Builders of assembly and handling machines need a short-stroke air cylinder that carries the tool itself. It lifts, pushes, stops or clamps work between two end positions, and the tool must neither turn nor sag. Their machines have no room for a separate guide. The product is a compact guided pneumatic cylinder.

The buyer makes pneumatic components and sells them from stock, 10,000 a year in this size. It casts, moulds, presses, machines and assembles in its own works; regular suppliers bring profiles, springs, bearings, seals, fasteners and coatings. Works cost should stay below €40. Customers change the seals themselves with common hand tools. Full payload and full speed need not come together.

| Need | Target or limit |
|---|---|
| Stroke | 25 mm, +1.5/0 |
| Thrust at 0.5 MPa, before friction | 402 N out, at least 270 N in |
| Lifting payload | 20 kg |
| Speed | 50 to 500 mm/s |
| Side load at the tool face, whole stroke | 197 N |
| Torque on the tool face | 1.97 N m |
| Air | filtered, 0.1 to 1.0 MPa; proof 1.5 MPa |
| Surroundings | -10 to 60 °C |
| Life | 5 million cycles, stopping at both ends |
| Width x thickness | 130 x 55 mm |
| Rear mounting face to tool face, retracted | 80 mm |
| Standing out behind the mounting face | 20 mm |
| Mass | 1.5 kg |
| Air connections | two G1/8, on one broad face |
| Tool | four M8 on 96 x 30 mm |
| Rear mounting | four M6 or M8 on 80 x 38 mm |
| Mounting on the other broad face | four M8 on 100 x 30 mm |
| Position switches | round, 4 mm, inside the outline |

---

### Thrust sets the bore, pull sets the rod

402 N at 0.5 MPa needs 804 mm², which is a 32 mm bore. Pulling 270 N needs 540 mm². A 16 mm rod leaves 603 mm² and pulls 302 N; a 20 mm rod would leave 490 mm² and pull only 245 N.

The 20 kg payload weighs 196 N, half the thrust at 0.5 MPa. The other load cases are:

- 197 N sideways at the tool face, at full stroke
- 1.97 N m of torque on the plate
- 804 N of stall thrust at 1 MPa
- the blow at each end, millions of times

### Guiding the tool inside 80 mm

| Choice | Option | At the brief's limits | Result |
|---|---|---|---|
| Layout | Standard compact cylinder (ISO 21287) with a guide added | about 70 body + 6 rod end + 8 plate = 84 mm | too long |
| | Two pistons whose rods also guide | the pull allows rods of 13 mm at most; in about 11 mm of closure the side load gives 18 MPa at its ends | wears |
| | One piston between two guide rods | 72.5 mm | chosen |
| Guide ends | Flush with the rear face | 26.7 mm of rod left in the bush at full stroke, 2.6 MPa | loses |
| | 14 mm past the rear face | all 40 mm filled, 1.3 MPa | chosen |
| Bearings | Ball bushes | less friction, but dearer, and stopping knocks fall on small contacts | loses |
| | Wrapped plain bushes | cheap and tolerant of knocks | chosen |
| End stops | Air cushions | about 10 mm more at each end, 92 mm | too long |
| | Elastic bumpers | 1 mm at each end | chosen |

### Where the 72.5 mm goes

From the rear: rim 1.5, retaining ring 1.5, head cover 4.5, bumper 1, magnet and carrier 4.6, piston 5.5, travel 25.4, bumper 1, collar 11. That makes a 56 mm body. The gap under the plate adds 8.5 and the plate 8.

The gap holds the rod's spanner flats, 6 mm long, and their 1.6 mm ramps, so neither enters the rod seal.

### Two rods against sag and twist

The guides stand 80 mm apart. Each takes 98.5 N of the side load, 64.9 mm from the middle of its bush. End pressure is 98.5/(20·40) + 6·98.5·64.9/(20·40²) = 1.3 MPa. The torque adds 1.97/0.08 = 25 N per guide, which brings it to 1.7 MPa. At the bush mouth the rod bends with 123·44.9/785 = 7 MPa.

Rods of 16 mm would also carry this and save about 0.14 kg. The mass limit allows 20 mm, which is 2.4 times as stiff and loads the bushes less.

The piston rod must not become a third guide. The collar's bore is 0.2 mm wider than the rod before coating, and the centre bolt has 0.5 mm of float in the plate. The piston is 0.4 mm smaller than the bore, so only its seal touches.

With the tool held at its screws, the full 804 N bends the plate with (804/2)·48/245 = 79 MPa beside the centre counterbore. Against a yield of 235 MPa, steel carries this at 8 mm; the repeated stops below ask more. Aluminium of equal stiffness would be about 11.5 mm thick, so cost and length favour laser-cut steel.

### Stops that fit in a millimetre

The bumpers are allowed 0.29 J, an estimate to be tested. With about 0.7 kg of moving parts, 20 kg may arrive at 165 mm/s (½·20.7·0.165² = 0.28 J), or 1.5 kg at 500 mm/s.

A hard stop may reach 2.5 kN, also an estimate. It shears the rear rim with 2,500/(π·35.7·1.5) = 15 MPa. Proof pressure puts only 1.4 kN on that cover. At the rear, the air takes 0.6 of the 2.5 kN; the other 1.9 kN (1.7 kN at the front) stops the tool through the plate and bends it with (1,900/2)·48/245 = 186 MPa, and the front stop with 167 MPa the other way. That is below the yield of S235, but about the 180 MPa that it endures in reversed bending when smooth, and the counterbore lowers this. For 5 million such stops the plate must be thicker or of stronger steel. Each stop bends the closure that takes it, so the roots are rounded: R2 on the cover, R0.5 on the collar. Their fatigue, and that of the ring rims, is still to be worked out.

Four notches pass air across the face of each bumper. Without them, starting air at the rear would reach only 313 of the piston's 804 mm², a poor start at 0.1 MPa.

### Air around the corners

Both ports lie beside the bore, 21.5 mm left of its axis. A slanted 2.5 mm drilling joins the rear port to the bore. At 500 mm/s its air moves at 804·0.5/4.9 = 82 m/s, a quarter of the speed of sound.

A second drilling leads from the front port to a 3 mm riser, plugged by a pressed ball. A third joins the riser to the collar's 33 mm seat. The piston seal is 32.6 mm across when free, so it passes that mouth untouched during assembly. The drilling dips 30 degrees, so that the drill's chuck clears the seat's far rim.

There is no wiring in the cylinder. Four switch grooves lie in the flanks of two recesses, inside the outline. Both hoses leave from one face.

### Pieces for 10,000 a year

| Piece | Material | Process | What this asks of the shape |
|---|---|---|---|
| Body | aluminium 6063-T6 | extruded, machined, honed, hard anodised | one section along its length; grooves come from the die |
| Plate | mild steel S235 | laser cut, milled, ground, nickel plated | flat blank |
| Piston rod, 2 guide rods | steel C45 | turned, ground, hard chromed | plain running diameters |
| 2 guide bolts, centre bolt | bolt steel 23MnB4 | cold headed, nickel plated | low heads on round shanks |
| Collar, head cover | aluminium 6061-T6 | turned, anodised | seats that matter cut in one chucking |
| Piston, magnet carrier | aluminium 6061-T6 | turned | split so that the magnet goes between |
| 2 bumpers | TPU | injection moulded | bead small enough to snap in |
| Label | PET | die cut | rounded corners |

Bought: two 20 x 23 x 40 bushes, two DIN 472 rings, piston and rod seals, three O-rings, the ring magnet, an M8 x 16 screw and the ball. The magnet is bonded NdFeB, as the nearest switch axis lies 10.6 mm beyond its rim.

### Closing it so that nothing binds

1. Press in the ball and both bushes.
2. Fit the rear gasket, the cover with its bumper, and its ring.
3. Bolt piston, seals, magnet, carrier and rod together, and slide them in from the front.
4. Fit the collar with its seals and bumper, then the front ring.
5. Bolt the guide rods loosely to the plate and feed them into the bushes. Tighten them there, with a key in each tail.
6. Retract, and tighten the centre bolt last, with a spanner on the rod's flats.
7. Test for binding and leaks, and stick on the label.

For new seals, prop the load and vent both ports, with the hand vent where a check valve holds the air in. Then take off the tool, undo the centre bolt and draw off the plate with its guides. Each closure comes out after its ring; the rear one needs the cylinder off any base that covers it. Hexagon keys, a spanner, a socket wrench and ring pliers are enough.

### Check against the brief

- **Stroke:** 25.4 mm between unloaded bumpers; the tolerances, yet to be summed, may take at most 0.4 mm of it; to be tested under pressure, which squeezes the bumpers.
- **Thrust:** met, 402 N out and 302 N in.
- **Payload:** met for thrust, 203 N with the moving parts against 402 N; stopping it from 165 mm/s is to be tested.
- **Speed:** to be tested; 500 mm/s only with about 1.5 kg.
- **Side load and torque:** met for load, 1.7 MPa in the bushes with both at full stroke; at 0.5 m/s that is 0.85 MPa·m/s, and such bushes take about 1.8 dry; wear to be tested. How far their play lets the tool turn and sag must be calculated, and the buyer asked what is allowed.
- **Pressure, low-pressure starting, temperature and life:** to be tested, life only after the plate is strengthened.
- **Size:** met, 114 x 48.1 mm with the label, 72.5 mm retracted, 14 mm behind.
- **Mass:** met, 1.32 kg.
- **Connections and mounting:** met. The rear holes are M6, as M8 would leave 1 mm to the broad faces.
- **Switches:** met for room; switching to be tested.
- **Seal change:** met.
- **Cost:** not costed; this must be done against the €40 before release. The extruded body, plain bushes, retaining rings and laser-cut plate serve it.

Trade-offs that remain:

- Both ring rims are narrower than DIN 472 asks for a ring's full load.
- The machine's base needs two clearance holes for the guide tails.
- The gap under the plate closes to 8.5 mm and must be guarded; the instructions leave this to the machine's builder and say so.
- There is no brake, so a lifted load sinks when the air is vented. The instructions packed with each cylinder therefore have the machine's builder fit a pilot-operated check valve with a hand vent to the port that bears the load. They also have the load propped before anyone reaches under it, and both ports vented before a seal change. Before release for lifting, the creep under 20 kg with the supply vented must be tested.

design.py (build123d, millimetres) builds the pieces and their assembly, and ends with product, the parts list, where each made piece names the folder of its shop programs. Its other words: bodies: what moves as one, the first standing still; joins: how the copies of a body hold; joints: a tree, each at 0 in the pose drawn; stops: copies that meet at the end of a range; order: each copy with the way it comes from, and how far; show: about six seconds of the product at work; stands: false if it is held, hung or bolted down; mounted: what a wall, door or bench holds; carries: the load of its use; yearly: how many are made in a year; spec: the ratings, loads, sizes and flows of such a product; drives: what moves each axis; tools: tool points with their payload.

FILE: design.py
"""Compact guided pneumatic cylinder: bore 32, stroke 25, plain guide bushes, G1/8 ports."""
from math import cos, radians, sin, tan

from build123d import *


# Cylinder
BORE, STROKE = 32, 25
TRAVEL = STROKE + 0.4  # from bumper to bumper: the stroke is 25 +1.5/0
EXTENDED = 15.5
CLOSED_L = 72.5  # rear face to tool face, retracted; the machine must guard the closing gap under the plate
GUIDE_PITCH, GUIDE_BORE = 80, 20
GUIDES = [(side * GUIDE_PITCH / 2, 0) for side in (-1, 1)]
EDGE = 0.3  # edge break
LEAD = 0.5  # lead-in chamfer
SEAL_RAMP = 30  # degrees, wherever a seal or a bush is pushed over an edge
RAMP_L = 0.9
RAMP_RISE = RAMP_L * tan(radians(SEAL_RAMP))
END_PLAY = 0.1  # of a ring in its groove, and of what the ring retains
DRILL_POINT = 140

# Threads: major diameter, pitch, tap drill, countersink
M6 = (6, 1, 5, 6.6)
M8 = (8, 1.25, 6.8, 8.8)
M10 = (10, 1.5, 8.5, 10.6)
G1_8 = (9.728, 0.907, 8.8, 10)  # ISO 228 G1/8; the narrow mouth of ISO 1179-1 leaves a flat under the fitting's seal

# Body section
BODY_W, BODY_T, BODY_L = 114, 48, 56
BODY_R = 2
RECESS_X0, RECESS_X1, RECESS_DEPTH = 17.5, 32, 9.5  # its rim by the bore, the end of its floor by the guide
RECESS_FLANK, RECESS_LEAN = 45, 20  # degrees: the flank by the bore, the flank by the guide
RECESS_ROOT_R, RECESS_RIM_R = 1.5, 6
SWITCH_D, SWITCH_SLIT, SWITCH_SUNK = 4.3, 3.2, 3.2  # grooves for round 4 mm switches
SWITCH_ALONG = (4.2, 10.7)  # down the flank from its rim
SLOT_X, SLOT_SLIT, SLOT_LIP, SLOT_W, SLOT_DEPTH = 50.5, 3.2, 1.8, 5.9, 4.6  # T-slots for ISO 4032 M3 nuts
DIE_R = 0.4  # least corner radius of the extrusion

# Retaining rings: bore, thickness, groove diameter, width of the back, width of the lugs, plier holes, gap when seated
FRONT_RING = (42, 1.75, 44.5, 4.1, 5.9, 2.5, 10)  # DIN 472
REAR_RING = (34, 1.5, 35.7, 3.3, 5.4, 2.5, 7)  # DIN 472
RING_TURN = 55  # degrees, where the rings stand open

# Rear closure
COVER_SEAT = REAR_RING[0]
REAR_RIM = 1.5  # both rims are narrower than DIN 472 asks for a ring's full load; the hardest stop shears them with 15 MPa
COVER_Z = REAR_RIM + REAR_RING[1]
COVER_D, COVER_T = COVER_SEAT - 0.1, 4.5
COVER_BOSS_D, COVER_BOSS_H = 19, 2.5
COVER_ROOT_R = 2  # every stop bends the cover here; the blend runs out inside the lugs of the squeezed ring
COVER_WELL_D, COVER_WELL_DEPTH = 15, 4.2  # clears the piston bolt with the bumper squashed flat
CORD, GLAND_DEPTH, GLAND_W = 1.5, 1.15, 2  # all gaskets
REAR_GLAND_Z, REAR_GASKET_ID = COVER_Z + 1, 33.5

# Bumpers
BUMPER_OD, BUMPER_ID, BUMPER_T, BUMPER_PROUD = 25, 18, 2.5, 1
BUMPER_NOTCHES, NOTCH_W, NOTCH_DEPTH = 4, 2, 0.6
BEAD_D, BEAD_T = 26.2, 0.7  # snaps into the undercut of its pocket
POCKET_D, POCKET_DEPTH = BUMPER_OD + 0.2, BUMPER_T - BUMPER_PROUD
UNDERCUT_D, UNDERCUT_W = BEAD_D + 0.2, BEAD_T + 0.2

# Piston and magnet carrier
CARRIER_Z = COVER_Z + COVER_T + BUMPER_PROUD  # retracted
CARRIER_D, CARRIER_FLANGE = 30, 1.4
HUB_SEAT, HUB_PLAY, PILOT = 19.8, 0.06, 1.5
MAGNET_OD, MAGNET_ID, MAGNET_T, MAGNET_PLAY = 31, 22, 3, 0.2
MAGNET_SEAT = MAGNET_ID - 0.2  # backs the flange where the bumper strikes it
CARRIER_L = CARRIER_FLANGE + MAGNET_T + MAGNET_PLAY + PILOT  # the hub bottoms, so the bolt doesn't crush the magnet
PISTON_Z = CARRIER_Z + CARRIER_L - PILOT
PISTON_D, PISTON_L = BORE - 0.4, 5.5  # the rod guides it: only the seal touches the bore
PISTON_GROOVE_D = 24
SEAL_W, SEAL_GROOVE_W, SEAL_SQUEEZE = 3, 3.2, 0.3  # piston seal and rod seal
FRONT_LAND = 1.4
PISTON_SEAL_Z = PISTON_L - FRONT_LAND - SEAL_GROOVE_W / 2
PISTON_HOLE = 8.5
ROD_GASKET_ID, ROD_GLAND_D = 9, 12.6
SCREW_L, SCREW_HEAD_D, SCREW_HEAD_H, SCREW_KEY = 16, 13, 8, 6  # ISO 4762 M8
SCREW_CBORE_D, SCREW_CBORE_DEPTH = 14, 4

# Collar
COLLAR_SEAT = FRONT_RING[0]
FRONT_RIM = 1.75
FRONT_RING_Z = BODY_L - FRONT_RIM - FRONT_RING[1]
COLLAR_Z = PISTON_Z + PISTON_L + TRAVEL + BUMPER_PROUD
COLLAR_L = BODY_L - COLLAR_Z
COLLAR_BOSS_D, COLLAR_MOUTH = 29.5, 18.5  # the lugs of the squeezed ring pass the boss
COLLAR_MOUTH_DEPTH = 0.8  # below it the rod's bore backs the whole heel of the seal
FLANGE_D, FLANGE_T = COLLAR_SEAT - 0.3, 2.3
FLANGE_ROOT_R = 0.5  # on both faces, as every stop bends the flange; clear of the ring's lugs and the seat's lead-in
FLANGE_TOP = FRONT_RING_Z - COLLAR_Z
SEAT_FLOOR_Z = FRONT_RING_Z - FLANGE_T - END_PLAY
SPIGOT_SEAT = BORE + 1  # wider than the free piston seal, which passes the air drilling untouched
SPIGOT_D = SPIGOT_SEAT - 0.1
BORE_END_Z = COLLAR_Z - 2  # beyond the middle of the piston seal with the bumper squashed flat
NOSE_D, NOSE_L = 29, 1  # relief that passes the air
FRONT_GLAND_Z, FRONT_GASKET_ID = 2, 30.5
FRONT_GLAND_D = SPIGOT_D - 2 * GLAND_DEPTH
ROD_SEAL_OD, ROD_SEAL_Z = 22, 5.8

# Plate and its bolts
PLATE_W, PLATE_B, PLATE_T, PLATE_R = 112, 45, 8, 1.5
PLATE_Z = CLOSED_L - PLATE_T  # retracted
TOOL_PITCH = (96, 30)  # four M8 for the user's tool
CBORE_D, GUIDE_CBORE_DEPTH, CENTRE_CBORE_DEPTH = 22, 4.5, 5.5
GUIDE_SEAT, GUIDE_SUNK = GUIDE_BORE + 0.15, 1  # lets the guide rods be set to their bushes
GUIDE_GRIP = PLATE_T - GUIDE_CBORE_DEPTH - GUIDE_SUNK
GUIDE_HOLE, CENTRE_HOLE = 12, 10.5  # the centre bolt floats, so that the piston rod finds its own line
GUIDE_HEAD_D, GUIDE_HEAD_H, GUIDE_BOLT_L = 20, 4.3, 20
SHOULDER_D, SHOULDER_L, SHOULDER_CONE = GUIDE_HOLE - 0.2, 4.5, 1.5  # keeps metal under the low head's socket
GUIDE_BOLT_PLAIN = SHOULDER_L + SHOULDER_CONE + M10[1]
BOLT_KEY, KEY_DEPTH = 8, 3.5
CENTRE_HEAD_FLATS, CENTRE_HEAD_H, CENTRE_BOLT_L = 14, 5, 14  # a low hexagon, with room for a socket wrench round it
CENTRE_HEAD_CHAMFER = 30  # degrees
BOLT_POINT = 0.8

# Rods
ROD_BORE = 16
ROD_D = ROD_BORE - 0.1  # before chrome
ROD_BEARING = ROD_BORE + 0.1  # coated, it has 0.135 of play: more than the guides, so that they take the side load
ROD_Z = PISTON_Z + PISTON_L - PILOT
ROD_L = PLATE_Z - ROD_Z
ROD_FLATS, ROD_FLATS_L = 14, 6  # ISO 691 spanner; flats and ramps stay outside the collar over the whole stroke
ROD_TAPPED, ROD_DRILLED = 16, 19  # both ends
GUIDE_D = GUIDE_BORE - 0.07  # f7 once chromed
GUIDE_TAIL = 14  # past the rear face when retracted, so that the rod fills its bush at full stroke
GUIDE_L = GUIDE_TAIL + PLATE_Z + GUIDE_SUNK
GUIDE_PILOT_DEPTH = GUIDE_BOLT_PLAIN - GUIDE_GRIP + 1  # the bolt's plain shank ends above the rod's thread
GUIDE_TAPPED, GUIDE_DRILLED = 22, 25
TAIL_KEY, TAIL_KEY_DEPTH = BOLT_KEY + 0.1, 10  # an ISO 2936 key holds the rod from the rear against its bolt
TAIL_HOLE, TAIL_DRILLED = M10[2], 13

# Guide bearings
GUIDE_MOUTH, GUIDE_MOUTH_DEPTH = 26, 3
BUSH_SEAT, BUSH_L = 23, 40  # H7, for an ISO 3547 wrapped bush
BUSH_OD = BUSH_SEAT + 0.06  # as sold, before it is pressed in
BUSH_Z = BODY_L - GUIDE_MOUTH_DEPTH - BUSH_L
TAIL_BORE = GUIDE_BORE + 1  # leaves the shoulder that the bush stops on

# Air ways
PORT_X, PORT_Z = -21.5, (8.5, 45)  # extend, retract
PORT_TAPPED, PORT_DRILLED = 8, 10.5
AIR_D, AIR_SLANT = 2.5, 24
AIR_RAISED = 1.5  # the rear drilling opens above the cover's seat
FRONT_AIR_Z = COLLAR_Z + 0.4  # in the spigot's seat, between the bore's lead-in and the gasket
FRONT_AIR_DIP = 30  # degrees down to the riser: the drill's chuck passes the far rim of the collar seat
REAR_AIR_DEPTH, LINK_DEPTH = 20, 9  # from the middle of the port
RISER_R, RISER_ANGLE = 27, 203
RISER = (RISER_R * cos(radians(RISER_ANGLE)), RISER_R * sin(radians(RISER_ANGLE)))
RISER_D, RISER_DEPTH = 3, 19
BALL_D, BALL_SUNK = 3.5, 1
BALL_SEAT_D, BALL_SEAT_DEPTH = BALL_D - 0.05, 4

# Mounting holes
REAR_PITCH, REAR_TAPPED, REAR_DRILLED = (80, 38), 20, 23  # M6: M8 would leave only 1 mm to the broad faces
SIDE_PITCH, SIDE_FIRST, SIDE_TAPPED, SIDE_DRILLED = (100, 30), 16, 11, 13  # M8, cut with a bottoming tap
SIDE_HOLES = [(side * SIDE_PITCH[0] / 2, BODY_L - SIDE_FIRST - row * SIDE_PITCH[1]) for side in (-1, 1) for row in (0, 1)]

# Label
LABEL_W, LABEL_H, LABEL_T, LABEL_R = 21.5, 13, 0.1, 1
LABEL_X, LABEL_Z = -16, 27.5

UP = (Align.CENTER, Align.CENTER, Align.MIN)
DOWN = (Align.CENTER, Align.CENTER, Align.MAX)


def point_length(d):
    """Height of a drill's cone."""
    return d / 2 / tan(radians(DRILL_POINT / 2))


def half_section(*points):
    """A closed outline of (radius, z), to revolve about z."""
    with BuildSketch(Plane.XZ) as section:
        with BuildLine():
            Polyline(*points, close=True)
        make_face()
    return section.sketch


def circle_at(piece, radius, z):
    """The round edge of a turned piece at that radius and height."""
    return piece.edges().filter_by(GeomType.CIRCLE).sort_by_distance((radius, 0, z))[0]


def drilled(d, depth):
    """What a drill takes out, down from z = 0."""
    return Solid.revolve(half_section((0, 0), (d / 2, 0), (d / 2, -depth), (0, -depth - point_length(d))).face(), 360, Axis.Z)


def tapped(thread, full, depth, start=0):
    """What drill, countersink and tap take out, down from z = 0; the thread begins at start."""
    major, _, core, sink = thread
    section = half_section((0, -start), (sink / 2, -start), (major / 2, -start - (sink - major) / 2), (major / 2, -full),
                           (core / 2, -full), (core / 2, -depth), (0, -depth - point_length(core)))
    return Solid.revolve(section.face(), 360, Axis.Z)


def ring_groove(ring, z):
    """The corners of a retaining ring's groove, upward from z."""
    bore, thickness, groove = ring[:3]
    top = z + thickness + END_PLAY
    return [(bore / 2, z), (groove / 2, z), (groove / 2, top), (bore / 2, top)]


def air_drillings():
    """Start, direction and depth: rear port to bore, front port to riser, bore to riser."""
    across, along = sin(radians(AIR_SLANT)), cos(radians(AIR_SLANT))
    y = (PORT_DRILLED - BODY_T) / 2
    outward = Vector(*RISER).normalized()
    dip = radians(FRONT_AIR_DIP)
    down = outward * cos(dip) - Vector(0, 0, sin(dip))
    wall = outward * SPIGOT_SEAT / 2 + Vector(0, 0, FRONT_AIR_Z)
    return [(Vector(PORT_X, y, PORT_Z[0] + AIR_RAISED), Vector(across, along, 0), REAR_AIR_DEPTH),
            (Vector(PORT_X, y, PORT_Z[1]), Vector(-across, along, 0), LINK_DEPTH),
            (wall - down, down, 1 + (RISER_R - SPIGOT_SEAT / 2) / cos(dip))]


def body_outline():
    """The extruded section without its grooves: a block with a recess in each broad face."""
    face, floor = BODY_T / 2, BODY_T / 2 - RECESS_DEPTH
    rim = RECESS_X1 + RECESS_DEPTH * tan(radians(RECESS_LEAN))
    with BuildSketch() as outline:
        RectangleRounded(BODY_W, BODY_T, BODY_R)
        with BuildSketch(mode=Mode.SUBTRACT):
            Polygon((RECESS_X0, face), (RECESS_X0 + RECESS_DEPTH / tan(radians(RECESS_FLANK)), floor), (RECESS_X1, floor), (rim, face), align=None)
            mirror(about=Plane.XZ)
        for x, radius in ((RECESS_X1, RECESS_ROOT_R), (rim, RECESS_RIM_R)):
            fillet([v for v in outline.vertices() if abs(v.X - x) < 0.01], radius)
    return outline.sketch


def body_section():
    """The extruded section with its two T-slots and four switch grooves."""
    outline = body_outline()
    with BuildSketch() as slot:
        with Locations((0, SLOT_LIP)):
            Rectangle(SLOT_W, SLOT_DEPTH - SLOT_LIP, align=(Align.CENTER, Align.MIN))
        Rectangle(SLOT_SLIT, SLOT_DEPTH)
    with BuildSketch() as grooves:
        with Locations(Location((RECESS_X0, -BODY_T / 2), RECESS_FLANK)):
            with Locations(*[(along, SWITCH_SUNK) for along in SWITCH_ALONG]):
                Circle(SWITCH_D / 2)
                Rectangle(SWITCH_SLIT, SWITCH_SUNK + LEAD, align=(Align.CENTER, Align.MAX))
        mirror(about=Plane.XZ)
    with BuildSketch() as section:
        add(outline)
        add(grooves.sketch, mode=Mode.SUBTRACT)
        with Locations((-SLOT_X, -BODY_T / 2), (SLOT_X, -BODY_T / 2)):
            add(slot.sketch, mode=Mode.SUBTRACT)
        lips = [v for v in section.vertices() if all(v.distance_to(corner) > DIE_R for corner in outline.vertices())]
        fillet(lips, DIE_R)
    return section.sketch


def make_body():
    bore, rear, spigot, front = BORE / 2, COVER_SEAT / 2, SPIGOT_SEAT / 2, COLLAR_SEAT / 2
    tail, seat, mouth = TAIL_BORE / 2, BUSH_SEAT / 2, GUIDE_MOUTH / 2
    shoulder, bush_top = COVER_Z + COVER_T + END_PLAY, BUSH_Z + BUSH_L
    cylinder = half_section(
        (0, 0), (rear + LEAD, 0), (rear, LEAD), *ring_groove(REAR_RING, REAR_RIM),
        (rear, REAR_GLAND_Z), (rear + GLAND_DEPTH, REAR_GLAND_Z), (rear + GLAND_DEPTH, REAR_GLAND_Z + GLAND_W), (rear, REAR_GLAND_Z + GLAND_W),
        (rear, shoulder), (bore, shoulder), (bore, BORE_END_Z), (spigot, BORE_END_Z + RAMP_L),
        (spigot, SEAT_FLOOR_Z - RAMP_L), (spigot + RAMP_RISE, SEAT_FLOOR_Z), (front, SEAT_FLOOR_Z),
        *ring_groove(FRONT_RING, FRONT_RING_Z - END_PLAY), (front, BODY_L - LEAD), (front + LEAD, BODY_L), (0, BODY_L))
    guide = half_section(
        (0, 0), (tail + LEAD, 0), (tail, LEAD), (tail, BUSH_Z), (seat, BUSH_Z), (seat, bush_top - RAMP_L), (seat + RAMP_RISE, bush_top),
        (mouth, bush_top), (mouth, BODY_L - EDGE), (mouth + EDGE, BODY_L), (0, BODY_L))
    with BuildPart() as body:
        extrude(body_outline(), BODY_L)
        ends = body.edges().group_by(Axis.Z)
        chamfer(ends[0] + ends[-1], EDGE)
        extrude(body_section(), BODY_L, mode=Mode.INTERSECT)
        revolve(cylinder, Axis.Z, mode=Mode.SUBTRACT)
        with Locations(*GUIDES):
            add(Solid.revolve(guide.face(), 360, Axis.Z), mode=Mode.SUBTRACT)
        # Ports and air ways
        with Locations(*[Plane((PORT_X, -BODY_T / 2, z), z_dir=(0, -1, 0)) for z in PORT_Z]):
            add(tapped(G1_8, PORT_TAPPED, PORT_DRILLED), mode=Mode.SUBTRACT)
        with Locations((*RISER, BODY_L)):
            add(drilled(RISER_D, RISER_DEPTH), mode=Mode.SUBTRACT)
            Cylinder(BALL_SEAT_D / 2, BALL_SEAT_DEPTH, align=DOWN, mode=Mode.SUBTRACT)
        for start, way, depth in air_drillings():
            with Locations(Plane(start, z_dir=-way)):
                add(drilled(AIR_D, depth), mode=Mode.SUBTRACT)
        # Mounting holes in the rear face and the far face
        with Locations(Plane((0, 0, 0), x_dir=(1, 0, 0), z_dir=(0, 0, -1))), GridLocations(*REAR_PITCH, 2, 2):
            add(tapped(M6, REAR_TAPPED, REAR_DRILLED), mode=Mode.SUBTRACT)
        with Locations(*[Plane((x, BODY_T / 2, z), z_dir=(0, 1, 0)) for x, z in SIDE_HOLES]):
            add(tapped(M8, SIDE_TAPPED, SIDE_DRILLED), mode=Mode.SUBTRACT)
    return body.part


def make_plate():
    with BuildPart() as plate:
        with BuildSketch():
            RectangleRounded(PLATE_W, PLATE_B, PLATE_R)
        extrude(amount=PLATE_T)
        with Locations((0, 0, PLATE_T)):
            CounterBoreHole(CENTRE_HOLE / 2, CBORE_D / 2, CENTRE_CBORE_DEPTH)
            with Locations(*GUIDES):
                CounterBoreHole(GUIDE_HOLE / 2, CBORE_D / 2, GUIDE_CBORE_DEPTH)
        chamfer(plate.edges().group_by(Axis.Z)[-1] + plate.faces().sort_by(Axis.Z)[0].outer_wire().edges(), LEAD)
        # Seats for the guide rods
        with Locations(*GUIDES):
            Cylinder(GUIDE_SEAT / 2, GUIDE_SUNK, align=UP, mode=Mode.SUBTRACT)
            Cone(GUIDE_SEAT / 2 + EDGE, GUIDE_SEAT / 2, EDGE, align=UP, mode=Mode.SUBTRACT)
        with Locations((0, 0, PLATE_T)), GridLocations(*TOOL_PITCH, 2, 2):
            CounterSinkHole(M8[0] / 2, M8[3] / 2, counter_sink_angle=90)
    return plate.part


def make_piston_rod():
    flat, foot = ROD_FLATS / 2, ROD_L - ROD_FLATS_L
    with BuildPart() as rod:
        revolve(half_section((0, 0), (ROD_D / 2 - EDGE, 0), (ROD_D / 2, EDGE), (ROD_D / 2, ROD_L - RAMP_L),
                             (ROD_D / 2 - RAMP_RISE, ROD_L), (0, ROD_L)), Axis.Z)
        # Spanner flats, with ramps that spare the rod seal
        with BuildSketch(Plane.XZ):
            Polygon((flat, ROD_L), (flat, foot), (flat + 2, foot - 2 / tan(radians(SEAL_RAMP))), (flat + 2, ROD_L), align=None)
            mirror(about=Plane.YZ)
        extrude(amount=ROD_D / 2, both=True, mode=Mode.SUBTRACT)
        with Locations((0, 0, ROD_L)):
            add(tapped(M10, ROD_TAPPED, ROD_DRILLED), mode=Mode.SUBTRACT)
        add(tapped(M8, ROD_TAPPED, ROD_DRILLED), rotation=(180, 0, 0), mode=Mode.SUBTRACT)
    return rod.part


def make_guide_rod():
    with BuildPart() as rod:
        revolve(half_section((0, 0), (GUIDE_D / 2 - RAMP_RISE, 0), (GUIDE_D / 2, RAMP_L), (GUIDE_D / 2, GUIDE_L), (0, GUIDE_L)), Axis.Z)
        with Locations((0, 0, GUIDE_L)):
            Hole(GUIDE_HOLE / 2, GUIDE_PILOT_DEPTH)
            add(tapped(M10, GUIDE_TAPPED, GUIDE_DRILLED, GUIDE_PILOT_DEPTH), mode=Mode.SUBTRACT)
        chamfer(rod.edges().group_by(Axis.Z)[-1], EDGE)
        # Hexagon socket in the tail
        add(drilled(TAIL_HOLE, TAIL_DRILLED), rotation=(180, 0, 0), mode=Mode.SUBTRACT)
        Cone(M10[3] / 2, 0, M10[3] / 2, align=UP, mode=Mode.SUBTRACT)
        with BuildSketch():
            RegularPolygon(TAIL_KEY / 2, 6, major_radius=False)
        extrude(amount=TAIL_KEY_DEPTH, mode=Mode.SUBTRACT)
    return rod.part


def socket_bolt(head_d, head_h, key, key_depth, shank):
    """A socket bolt whose head stands on z = 0; shank is its outline from the tip up to the head."""
    with BuildPart() as bolt:
        revolve(half_section((0, shank[0][1]), *shank, (head_d / 2, 0), (head_d / 2, head_h), (0, head_h)), Axis.Z)
        chamfer(bolt.edges().filter_by(GeomType.CIRCLE).sort_by(Axis.Z)[-1], LEAD)
        with BuildSketch(Plane.XY.offset(head_h)):
            RegularPolygon(key / 2, 6, major_radius=False)
        extrude(amount=-key_depth, mode=Mode.SUBTRACT)
    return bolt.part


def pointed(thread, length):
    """A bolt's chamfered tip."""
    return [(thread[0] / 2 - BOLT_POINT, -length), (thread[0] / 2, BOLT_POINT - length)]


def make_guide_bolt():
    shoulder = [(M10[0] / 2, -SHOULDER_L - SHOULDER_CONE), (SHOULDER_D / 2, -SHOULDER_L), (SHOULDER_D / 2, 0)]
    return socket_bolt(GUIDE_HEAD_D, GUIDE_HEAD_H, BOLT_KEY, KEY_DEPTH, pointed(M10, GUIDE_BOLT_L) + shoulder)


def centre_head():
    """Outline of the centre bolt's head through its corners, from the underside up."""
    flat = CENTRE_HEAD_FLATS / 2
    corner, top = flat / cos(radians(30)), flat - EDGE
    return [(corner, 0), (corner, CENTRE_HEAD_H - (corner - top) * tan(radians(CENTRE_HEAD_CHAMFER))), (top, CENTRE_HEAD_H), (0, CENTRE_HEAD_H)]


def make_centre_bolt():
    with BuildPart() as bolt:
        revolve(half_section((0, -CENTRE_BOLT_L), *pointed(M10, CENTRE_BOLT_L), (M10[0] / 2, 0), *centre_head()), Axis.Z)
        with BuildSketch():
            RegularPolygon(CENTRE_HEAD_FLATS / 2, 6, major_radius=False)
        extrude(amount=CENTRE_BOLT_L, both=True, mode=Mode.INTERSECT)
    return bolt.part


def make_piston_bolt():
    return socket_bolt(SCREW_HEAD_D, SCREW_HEAD_H, SCREW_KEY, 0.55 * SCREW_HEAD_H, pointed(M8, SCREW_L) + [(M8[0] / 2, 0)])


def make_collar():
    nose, spigot, flange, boss = NOSE_D / 2, SPIGOT_D / 2, FLANGE_D / 2, COLLAR_BOSS_D / 2
    under = FLANGE_TOP - FLANGE_T
    with BuildPart() as collar:
        revolve(half_section((0, 0), (nose, 0), (nose, NOSE_L), (spigot - EDGE, NOSE_L), (spigot, NOSE_L + EDGE), (spigot, under),
                             (flange - EDGE, under), (flange, under + EDGE), (flange, FLANGE_TOP), (boss, FLANGE_TOP),
                             (boss, COLLAR_L - EDGE), (boss - EDGE, COLLAR_L), (0, COLLAR_L)), Axis.Z)
        fillet([circle_at(collar, spigot, under), circle_at(collar, boss, FLANGE_TOP)], FLANGE_ROOT_R)
        # Gasket groove
        with BuildSketch(Plane.XY.offset(FRONT_GLAND_Z)):
            Circle(flange)
            Circle(FRONT_GLAND_D / 2, mode=Mode.SUBTRACT)
        extrude(amount=GLAND_W, mode=Mode.SUBTRACT)
        # Bumper pocket, rod bearing, seal groove and mouth
        bearing, groove, mouth = ROD_BEARING / 2, ROD_SEAL_OD / 2, COLLAR_MOUTH / 2
        back, floor = ROD_SEAL_Z + SEAL_GROOVE_W, COLLAR_L - COLLAR_MOUTH_DEPTH
        revolve(half_section((0, 0), (POCKET_D / 2 + EDGE, 0), (POCKET_D / 2, EDGE), (POCKET_D / 2, POCKET_DEPTH),
                             (bearing + EDGE, POCKET_DEPTH), (bearing, POCKET_DEPTH + EDGE), (bearing, ROD_SEAL_Z), (groove, ROD_SEAL_Z),
                             (groove, back), (bearing, back), (bearing, floor), (mouth, floor),
                             (mouth, COLLAR_L - LEAD), (mouth + LEAD, COLLAR_L), (0, COLLAR_L)), Axis.Z, mode=Mode.SUBTRACT)
        with Locations((0, 0, POCKET_DEPTH)):
            Cylinder(UNDERCUT_D / 2, UNDERCUT_W, align=DOWN, mode=Mode.SUBTRACT)
    return collar.part


def make_head_cover():
    rim, boss, pocket, well = COVER_D / 2, COVER_BOSS_D / 2, POCKET_D / 2, COVER_WELL_D / 2
    with BuildPart() as cover:
        revolve(half_section((0, -COVER_BOSS_H), (boss - EDGE, -COVER_BOSS_H), (boss, EDGE - COVER_BOSS_H), (boss, 0), (rim, 0),
                             (rim, COVER_T - RAMP_L), (rim - RAMP_RISE, COVER_T), (0, COVER_T)), Axis.Z)
        fillet(circle_at(cover, boss, 0), COVER_ROOT_R)
        with Locations((0, 0, COVER_T)):
            CounterBoreHole(well, pocket, POCKET_DEPTH, COVER_WELL_DEPTH)
        chamfer(cover.faces().sort_by(Axis.Z)[-1].inner_wires()[0].edges(), EDGE)
        with Locations((0, 0, COVER_T - POCKET_DEPTH)):
            Cylinder(UNDERCUT_D / 2, UNDERCUT_W, align=UP, mode=Mode.SUBTRACT)
    return cover.part


def make_piston():
    with BuildPart() as piston:
        Cylinder(PISTON_D / 2, PISTON_L, align=UP)
        Hole(HUB_SEAT / 2, PILOT)
        with Locations((0, 0, PISTON_L)):
            Hole(ROD_BORE / 2, PILOT)
        ends = piston.edges().filter_by(GeomType.CIRCLE).group_by(Axis.Z)
        chamfer(ends[0] + ends[-1], EDGE)
        with Locations((0, 0, PISTON_L - PILOT)):
            CounterBoreHole(PISTON_HOLE / 2, ROD_GLAND_D / 2, GLAND_DEPTH)
        with BuildSketch(Plane.XY.offset(PISTON_SEAL_Z)):
            Circle(BORE / 2)
            Circle(PISTON_GROOVE_D / 2, mode=Mode.SUBTRACT)
        extrude(amount=SEAL_GROOVE_W / 2, both=True, mode=Mode.SUBTRACT)
    return piston.part


def make_magnet_carrier():
    with BuildPart() as carrier:
        Cylinder(CARRIER_D / 2, CARRIER_FLANGE, align=UP)
        Cylinder(MAGNET_SEAT / 2, CARRIER_FLANGE + MAGNET_T, align=UP)
        chamfer(carrier.edges().sort_by(Axis.Z)[-1], EDGE)
        Cylinder((HUB_SEAT - HUB_PLAY) / 2, CARRIER_L, align=UP)
        Hole(SCREW_CBORE_D / 2, SCREW_CBORE_DEPTH)
        ends = carrier.edges().filter_by(GeomType.CIRCLE).group_by(Axis.Z)
        chamfer(ends[0] + ends[-1], EDGE)
        Hole(PISTON_HOLE / 2)
    return carrier.part


def sleeve(outside, inside, length, edge):
    """A plain ring on z = 0 with its edges chamfered."""
    with BuildPart() as ring:
        Cylinder(outside / 2, length, align=UP)
        Hole(inside / 2)
        chamfer(ring.edges().filter_by(GeomType.CIRCLE), edge)
    return ring.part


def make_magnet():
    return sleeve(MAGNET_OD, MAGNET_ID, MAGNET_T, EDGE)


def make_guide_bush():
    return sleeve(BUSH_OD, GUIDE_BORE, BUSH_L, EDGE)


def make_bumper():
    with BuildPart() as bumper:
        Cylinder(BEAD_D / 2, BEAD_T, align=UP)
        chamfer(bumper.edges().sort_by(Axis.Z)[0], EDGE)
        Cylinder(BUMPER_OD / 2, BUMPER_T, align=UP)
        Hole(BUMPER_ID / 2)
        # Notches pass air to the whole piston face
        with BuildSketch(Plane.XY.offset(BUMPER_T)):
            with PolarLocations((BUMPER_OD + BUMPER_ID) / 4, BUMPER_NOTCHES):
                Rectangle(BUMPER_OD - BUMPER_ID, NOTCH_W)
        extrude(amount=-NOTCH_DEPTH, mode=Mode.SUBTRACT)
    return bumper.part


def make_label():
    with BuildPart() as label:
        with BuildSketch():
            RectangleRounded(LABEL_W, LABEL_H, LABEL_R)
        extrude(amount=LABEL_T)
    return label.part


def retaining_ring(bore, thickness, groove, back, lug, hole, gap):
    """An internal ring as it sits in its groove, open toward +x."""
    eye = (groove - lug) / 2 - END_PLAY
    y = (gap + lug) / 2
    eyes = [((eye ** 2 - y ** 2) ** 0.5, side * y) for side in (-1, 1)]
    with BuildPart() as ring:
        with BuildSketch():
            Circle(groove / 2)
            with Locations((back / 5, 0)):
                Circle(groove / 2 - 4 * back / 5, mode=Mode.SUBTRACT)
            Rectangle(bore, 2 * y, align=(Align.MIN, Align.CENTER), mode=Mode.SUBTRACT)
            with Locations(*eyes):
                Circle(lug / 2)
                Circle(hole / 2, mode=Mode.SUBTRACT)
        extrude(amount=thickness)
    return ring.part


def make_front_ring():
    return retaining_ring(*FRONT_RING)


def make_rear_ring():
    return retaining_ring(*REAR_RING)


def make_piston_seal():
    """Waisted double-acting seal, at its free size, about z = 0."""
    middle, height = (BORE + PISTON_GROOVE_D) / 4, (BORE - PISTON_GROOVE_D) / 2 + 2 * SEAL_SQUEEZE
    with BuildPart() as seal:
        with BuildSketch(Plane.XZ):
            with Locations((middle, 0)):
                SlotOverall(height, SEAL_W)
                with GridLocations(0, SEAL_W + 1, 1, 2):
                    Circle(SEAL_W / 3, mode=Mode.SUBTRACT)
        revolve(axis=Axis.Z)
    return seal.part


def make_rod_seal():
    """U-section lip seal, at its free size, its hollow toward the pressure."""
    rod, groove = ROD_BORE / 2, ROD_SEAL_OD / 2
    middle, lip = (rod + groove) / 2, 0.8
    with BuildPart() as seal:
        revolve(half_section((rod, 0), (rod + lip, 0), (middle - EDGE, SEAL_W / 2), (middle + EDGE, SEAL_W / 2), (groove - lip, 0), (groove, 0),
                             (groove + SEAL_SQUEEZE, LEAD), (groove - END_PLAY, SEAL_W), (rod + END_PLAY, SEAL_W), (rod - SEAL_SQUEEZE, LEAD)), Axis.Z)
    return seal.part


def o_ring(inside, cord):
    with BuildPart() as ring:
        Torus((inside + cord) / 2, cord / 2)
    return ring.part


def make_front_gasket():
    return o_ring(FRONT_GASKET_ID, CORD)


def make_rear_gasket():
    return o_ring(REAR_GASKET_ID, CORD)


def make_rod_gasket():
    return o_ring(ROD_GASKET_ID, CORD)


def make_sealing_ball():
    with BuildPart() as ball:
        Sphere(BALL_D / 2)
    return ball.part


PLATE_TOP = PLATE_Z + EXTENDED + PLATE_T

if __name__ == "__main__":
    guide_bush, bumper = make_guide_bush(), make_bumper()
    guide_rod, guide_bolt = make_guide_rod(), make_guide_bolt()
    assembly = Compound(children=[
        Location((0, 0, 0)) * make_body(),  # Body-1
        Location((*RISER, BODY_L - BALL_SUNK - BALL_D / 2)) * make_sealing_ball(),  # Sealing ball-1
        *[Location((x, y, BUSH_Z)) * guide_bush for x, y in GUIDES],  # Guide bush
        Location((0, 0, REAR_GLAND_Z + GLAND_W / 2)) * make_rear_gasket(),  # Rear gasket-1
        Location((0, 0, COVER_Z)) * make_head_cover(),  # Head cover-1
        Location((0, 0, COVER_Z + COVER_T - POCKET_DEPTH)) * bumper,  # Bumper-1
        Location((0, 0, REAR_RIM), (0, 0, RING_TURN)) * make_rear_ring(),  # Rear ring-1
        Location((0, 0, COLLAR_Z)) * make_collar(),  # Collar-1
        Location((0, 0, COLLAR_Z + POCKET_DEPTH), (180, 0, 0)) * bumper,  # Bumper-2
        Location((0, 0, COLLAR_Z + FRONT_GLAND_Z + GLAND_W / 2)) * make_front_gasket(),  # Front gasket-1
        Location((0, 0, COLLAR_Z + ROD_SEAL_Z + SEAL_GROOVE_W - SEAL_W)) * make_rod_seal(),  # Rod seal-1
        Location((0, 0, FRONT_RING_Z), (0, 0, RING_TURN)) * make_front_ring(),  # Front ring-1
        Location((LABEL_X, -BODY_T / 2, LABEL_Z), (90, 0, 0)) * make_label(),  # Label-1
        Location((0, 0, EXTENDED + PISTON_Z)) * make_piston(),  # Piston-1
        Location((0, 0, EXTENDED + PISTON_Z + PISTON_SEAL_Z)) * make_piston_seal(),  # Piston seal-1
        Location((0, 0, EXTENDED + CARRIER_Z)) * make_magnet_carrier(),  # Magnet carrier-1
        Location((0, 0, EXTENDED + CARRIER_Z + CARRIER_FLANGE)) * make_magnet(),  # Magnet-1
        Location((0, 0, EXTENDED + CARRIER_Z + SCREW_CBORE_DEPTH), (180, 0, 0)) * make_piston_bolt(),  # Piston bolt-1
        Location((0, 0, EXTENDED + ROD_Z - GLAND_DEPTH / 2)) * make_rod_gasket(),  # Rod gasket-1
        Location((0, 0, EXTENDED + ROD_Z)) * make_piston_rod(),  # Piston rod-1
        *[Location((x, y, EXTENDED - GUIDE_TAIL)) * guide_rod for x, y in GUIDES],  # Guide rod
        Location((0, 0, EXTENDED + PLATE_Z)) * make_plate(),  # Plate-1
        *[Location((x, y, PLATE_TOP - GUIDE_CBORE_DEPTH), (0, 0, 30)) * guide_bolt for x, y in GUIDES],  # Guide bolt
        Location((0, 0, PLATE_TOP - CENTRE_CBORE_DEPTH)) * make_centre_bolt(),  # Centre bolt-1
    ])


def thread_along_z(thread, male, start, end):
    return {"male": male, "d": thread[0], "pitch": thread[1], "from": [0, 0, start], "to": [0, 0, end]}


PAIR = (1, 2)
SIDE_LOAD = 197  # N on the plate: 1.3 MPa at the ends of the bushes at full stroke
FROM_FRONT, FROM_REAR = {"from": [0, 0, 1], "travel": 90}, {"from": [0, 0, -1], "travel": 70}
RING_STEEL = {"material": "spring steel", "finish": "blackened steel", "flexible": True}
NITRILE = {"material": "rubber NBR", "finish": "black rubber"}

product = {
    "name": "Compact guided pneumatic cylinder, bore 32, stroke 25",
    "yearly": 10000,
    "pieces": {
        "Body": {"folder": "body", "material": "aluminium 6063-T6", "finish": "#b3aa9f anodised aluminium"},
        "Plate": {"folder": "plate", "material": "mild steel S235", "finish": "nickel"},
        "Piston rod": {"folder": "piston_rod", "material": "steel C45", "finish": "chrome",
                       "threads": [thread_along_z(M10, False, ROD_L, ROD_L - ROD_TAPPED), thread_along_z(M8, False, 0, ROD_TAPPED)]},
        "Guide rod": {"folder": "guide_rod", "material": "steel C45", "finish": "chrome",
                      "threads": [thread_along_z(M10, False, GUIDE_L - GUIDE_PILOT_DEPTH, GUIDE_L - GUIDE_TAPPED)]},
        "Guide bolt": {"folder": "guide_bolt", "material": "bolt steel 23MnB4", "finish": "nickel",
                       "threads": [thread_along_z(M10, True, -GUIDE_BOLT_PLAIN, -GUIDE_BOLT_L)]},
        "Centre bolt": {"folder": "centre_bolt", "material": "bolt steel 23MnB4", "finish": "nickel",
                        "threads": [thread_along_z(M10, True, -M10[1], -CENTRE_BOLT_L)]},
        "Collar": {"folder": "collar", "material": "aluminium 6061-T6", "finish": "#bdb6ad anodised aluminium"},
        "Head cover": {"folder": "head_cover", "material": "aluminium 6061-T6", "finish": "anodised aluminium"},
        "Piston": {"folder": "piston", "material": "aluminium 6061-T6", "finish": "aluminium"},
        "Magnet carrier": {"folder": "magnet_carrier", "material": "aluminium 6061-T6", "finish": "aluminium"},
        "Bumper": {"folder": "bumper", "material": "TPU", "finish": "#d9b25f plastic"},
        "Label": {"folder": "label", "material": "PET", "finish": "#dcdad6 plastic"},
        "Guide bush": {"bought": "wrapped plain bush ISO 3547, 20 x 23 x 40, steel backed, lined with bronze and PTFE",
                       "material": "bronze and PTFE on steel", "finish": "steel", "grams": 30},
        "Front ring": {"bought": "internal retaining ring (circlip) DIN 472 42 x 1.75", "grams": 5.4, **RING_STEEL},
        "Rear ring": {"bought": "internal retaining ring (circlip) DIN 472 34 x 1.5", "grams": 3.2, **RING_STEEL},
        "Piston seal": {"bought": "double-acting pneumatic piston seal 32 x 24 x 3, NBR", "grams": 1.2, **NITRILE},
        "Rod seal": {"bought": "pneumatic rod lip seal 16 x 22 x 3, NBR", "grams": 0.6, **NITRILE},
        "Front gasket": {"bought": "ORING 30.5x1.5", **NITRILE},
        "Rear gasket": {"bought": "ORING 33.5x1.5", **NITRILE},
        "Rod gasket": {"bought": "ORING 9x1.5", **NITRILE},
        "Magnet": {"bought": "bonded NdFeB ring magnet 31 x 22 x 3, axial, 0.68 T", "material": "bonded NdFeB", "finish": "dark grey plastic", "grams": 7},
        "Piston bolt": {"bought": "ISO4762 M8x16"},
        "Sealing ball": {"bought": "BALL 3.5"},
    },
    "bodies": {
        "body": ["Body-1"],
        "slide": ["Piston-1", "Piston seal-1", "Magnet carrier-1", "Magnet-1", "Piston bolt-1", "Rod gasket-1", "Piston rod-1",
                  "Guide rod-1", "Guide rod-2", "Plate-1", "Guide bolt-1", "Guide bolt-2", "Centre bolt-1"],
    },
    "joins": [
        ["Sealing ball-1", "Body-1", "press"],  # seals metal to metal in its reamed seat
        *[[f"Guide bush-{n}", "Body-1", "press"] for n in PAIR],  # 0.05 tight in the anodised seat, down to its shoulder
        *[[ring, "Body-1", "snap"] for ring in ("Front ring-1", "Rear ring-1")],
        ["Bumper-1", "Head cover-1", "snap"],
        ["Bumper-2", "Collar-1", "snap"],
        ["Label-1", "Body-1", "glue"],
        # Thread locker, which a key still undoes
        *[[bolt, "Piston rod-1", "glue"] for bolt in ("Piston bolt-1", "Centre bolt-1")],
        *[[f"Guide bolt-{n}", f"Guide rod-{n}", "glue"] for n in PAIR],
    ],
    "joints": [{"name": "stroke", "type": "slide", "on": "body", "moves": "slide", "at": [0, 0, BODY_L], "axis": [0, 0, 1],
                "range": [-EXTENDED, TRAVEL - EXTENDED]}],
    "stops": [{"joint": "stroke", "at": -EXTENDED, "between": ["Magnet carrier-1", "Bumper-1"]},
              {"joint": "stroke", "at": TRAVEL - EXTENDED, "between": ["Piston-1", "Bumper-2"]}],
    # The only supply is air, 0.1 to 1 MPa from an outside five-port valve: no rails, boards or cables.
    # Rated and peak are the thrust on 804 mm2 at 0.5 and 1 MPa; it pulls with three quarters of that.
    "drives": [{"joint": "stroke", "by": ["Body-1", "Piston-1"], "rated": 402, "peak": 804, "speed": 500, "brake": False}],
    # Top speed and payload are separate limits, as the bumpers take 0.29 J: the full payload at 165 mm/s, or 1.5 kg at full speed.
    "tools": [{"on": "Plate-1", "at": [0, 0, PLATE_TOP], "payload_kg": 20}],
    "order": [
        {"put": ["Body-1"]},
        {"put": ["Sealing ball-1"], **FROM_FRONT},
        {"put": [f"Guide bush-{n}" for n in PAIR], **FROM_FRONT},
        {"put": ["Rear gasket-1"], **FROM_REAR},
        {"group": "rear closure", "steps": [{"put": ["Head cover-1"]}, {"put": ["Bumper-1"], **FROM_FRONT}]},
        {"put": ["@rear closure"], **FROM_REAR},
        {"put": ["Rear ring-1"], **FROM_REAR},
        {"group": "piston and rod", "steps": [
            {"put": ["Piston-1"]},
            *[{"put": [copy], **FROM_FRONT} for copy in ("Piston seal-1", "Rod gasket-1", "Piston rod-1")],
            *[{"put": [copy], **FROM_REAR} for copy in ("Magnet-1", "Magnet carrier-1")],
            {"put": ["Piston bolt-1"], **FROM_REAR}]},  # 12.5 N m, as it clamps aluminium
        {"put": ["@piston and rod"], **FROM_FRONT},  # greased; the seal first touches at the bore's lead-in, past the air drilling
        {"group": "front closure", "steps": [
            {"put": ["Collar-1"]},
            {"put": ["Rod seal-1"], **FROM_FRONT},  # folded, it opens out in its groove
            {"put": ["Front gasket-1"], **FROM_REAR},
            {"put": ["Bumper-2"], **FROM_REAR}]},
        {"put": ["@front closure"], **FROM_FRONT},
        {"put": ["Front ring-1"], **FROM_FRONT},
        {"group": "plate and guides", "steps": [
            {"put": ["Plate-1"]},
            {"put": [f"Guide rod-{n}" for n in PAIR], **FROM_REAR},
            {"put": [f"Guide bolt-{n}" for n in PAIR], **FROM_FRONT}]},
        {"put": ["@plate and guides"], **FROM_FRONT},  # the guide bolts get their 21.6 N m only now, rods right in and a key in each tail
        {"put": ["Centre bolt-1"], **FROM_FRONT},  # 21.6 N m when retracted, against a spanner on the rod's flats
        {"put": ["Label-1"], "from": [0, -1, 0], "travel": 20},
    ],
    "show": [{"move": {"stroke": -EXTENDED}, "seconds": 1.2}, {"move": {"stroke": TRAVEL - EXTENDED}, "seconds": 1.2},
             {"move": {"stroke": -EXTENDED}, "seconds": 0.8}, {"move": {"stroke": TRAVEL - EXTENDED}, "seconds": 0.8},
             {"move": {"stroke": -EXTENDED}, "seconds": 0.8}, {"move": {"stroke": 0}, "seconds": 1.2}],
    "carries": [{"on": ["Plate-1"], "newtons": 402}, {"on": ["Plate-1"], "newtons": SIDE_LOAD, "way": [0, 1, 0]}],
    "stands": False,  # it is bolted to a machine, whose base clears the guide rods
    "mounted": ["Body-1"],
    "spec": {
        "size": [BODY_W, BODY_T, PLATE_TOP],
        "grams": 1320,
        "mates": [["Body-1", "G1/8"], ["Body-1", "M8"], ["Body-1", "M6"], ["Plate-1", "M8"]],
        # A moving load may take 70% of the ideal thrust.
        "work": [{"drive": "stroke", "by": "fluid", "out": "stroke", "travel": STROKE, "newtons": 280, "rated": 402}],
        "loads": [{"in": "Body-1", "bar": 15},  # proof pressure
                  {"joint": "stroke", "newtons": 804},
                  {"on": "Plate-1", "newtons": SIDE_LOAD, "way": [0, 1, 0], "at": [0, 0, PLATE_TOP]},
                  {"on": "Plate-1", "newtons": 41, "way": [0, 1, 0], "at": [TOOL_PITCH[0] / 2, 0, PLATE_TOP]}],  # 1.97 N m
        "flows": [{"of": "air", "bar": 10, "in": [PORT_X, 2 - BODY_T / 2, PORT_Z[0]], "out": [0, 0, CARRIER_Z + EXTENDED / 2], "bore": 2},
                  {"of": "air", "bar": 10, "in": [PORT_X, 2 - BODY_T / 2, PORT_Z[1]], "out": [0, -NOSE_D / 2, COLLAR_Z - 2], "bore": 2}],
    },
}
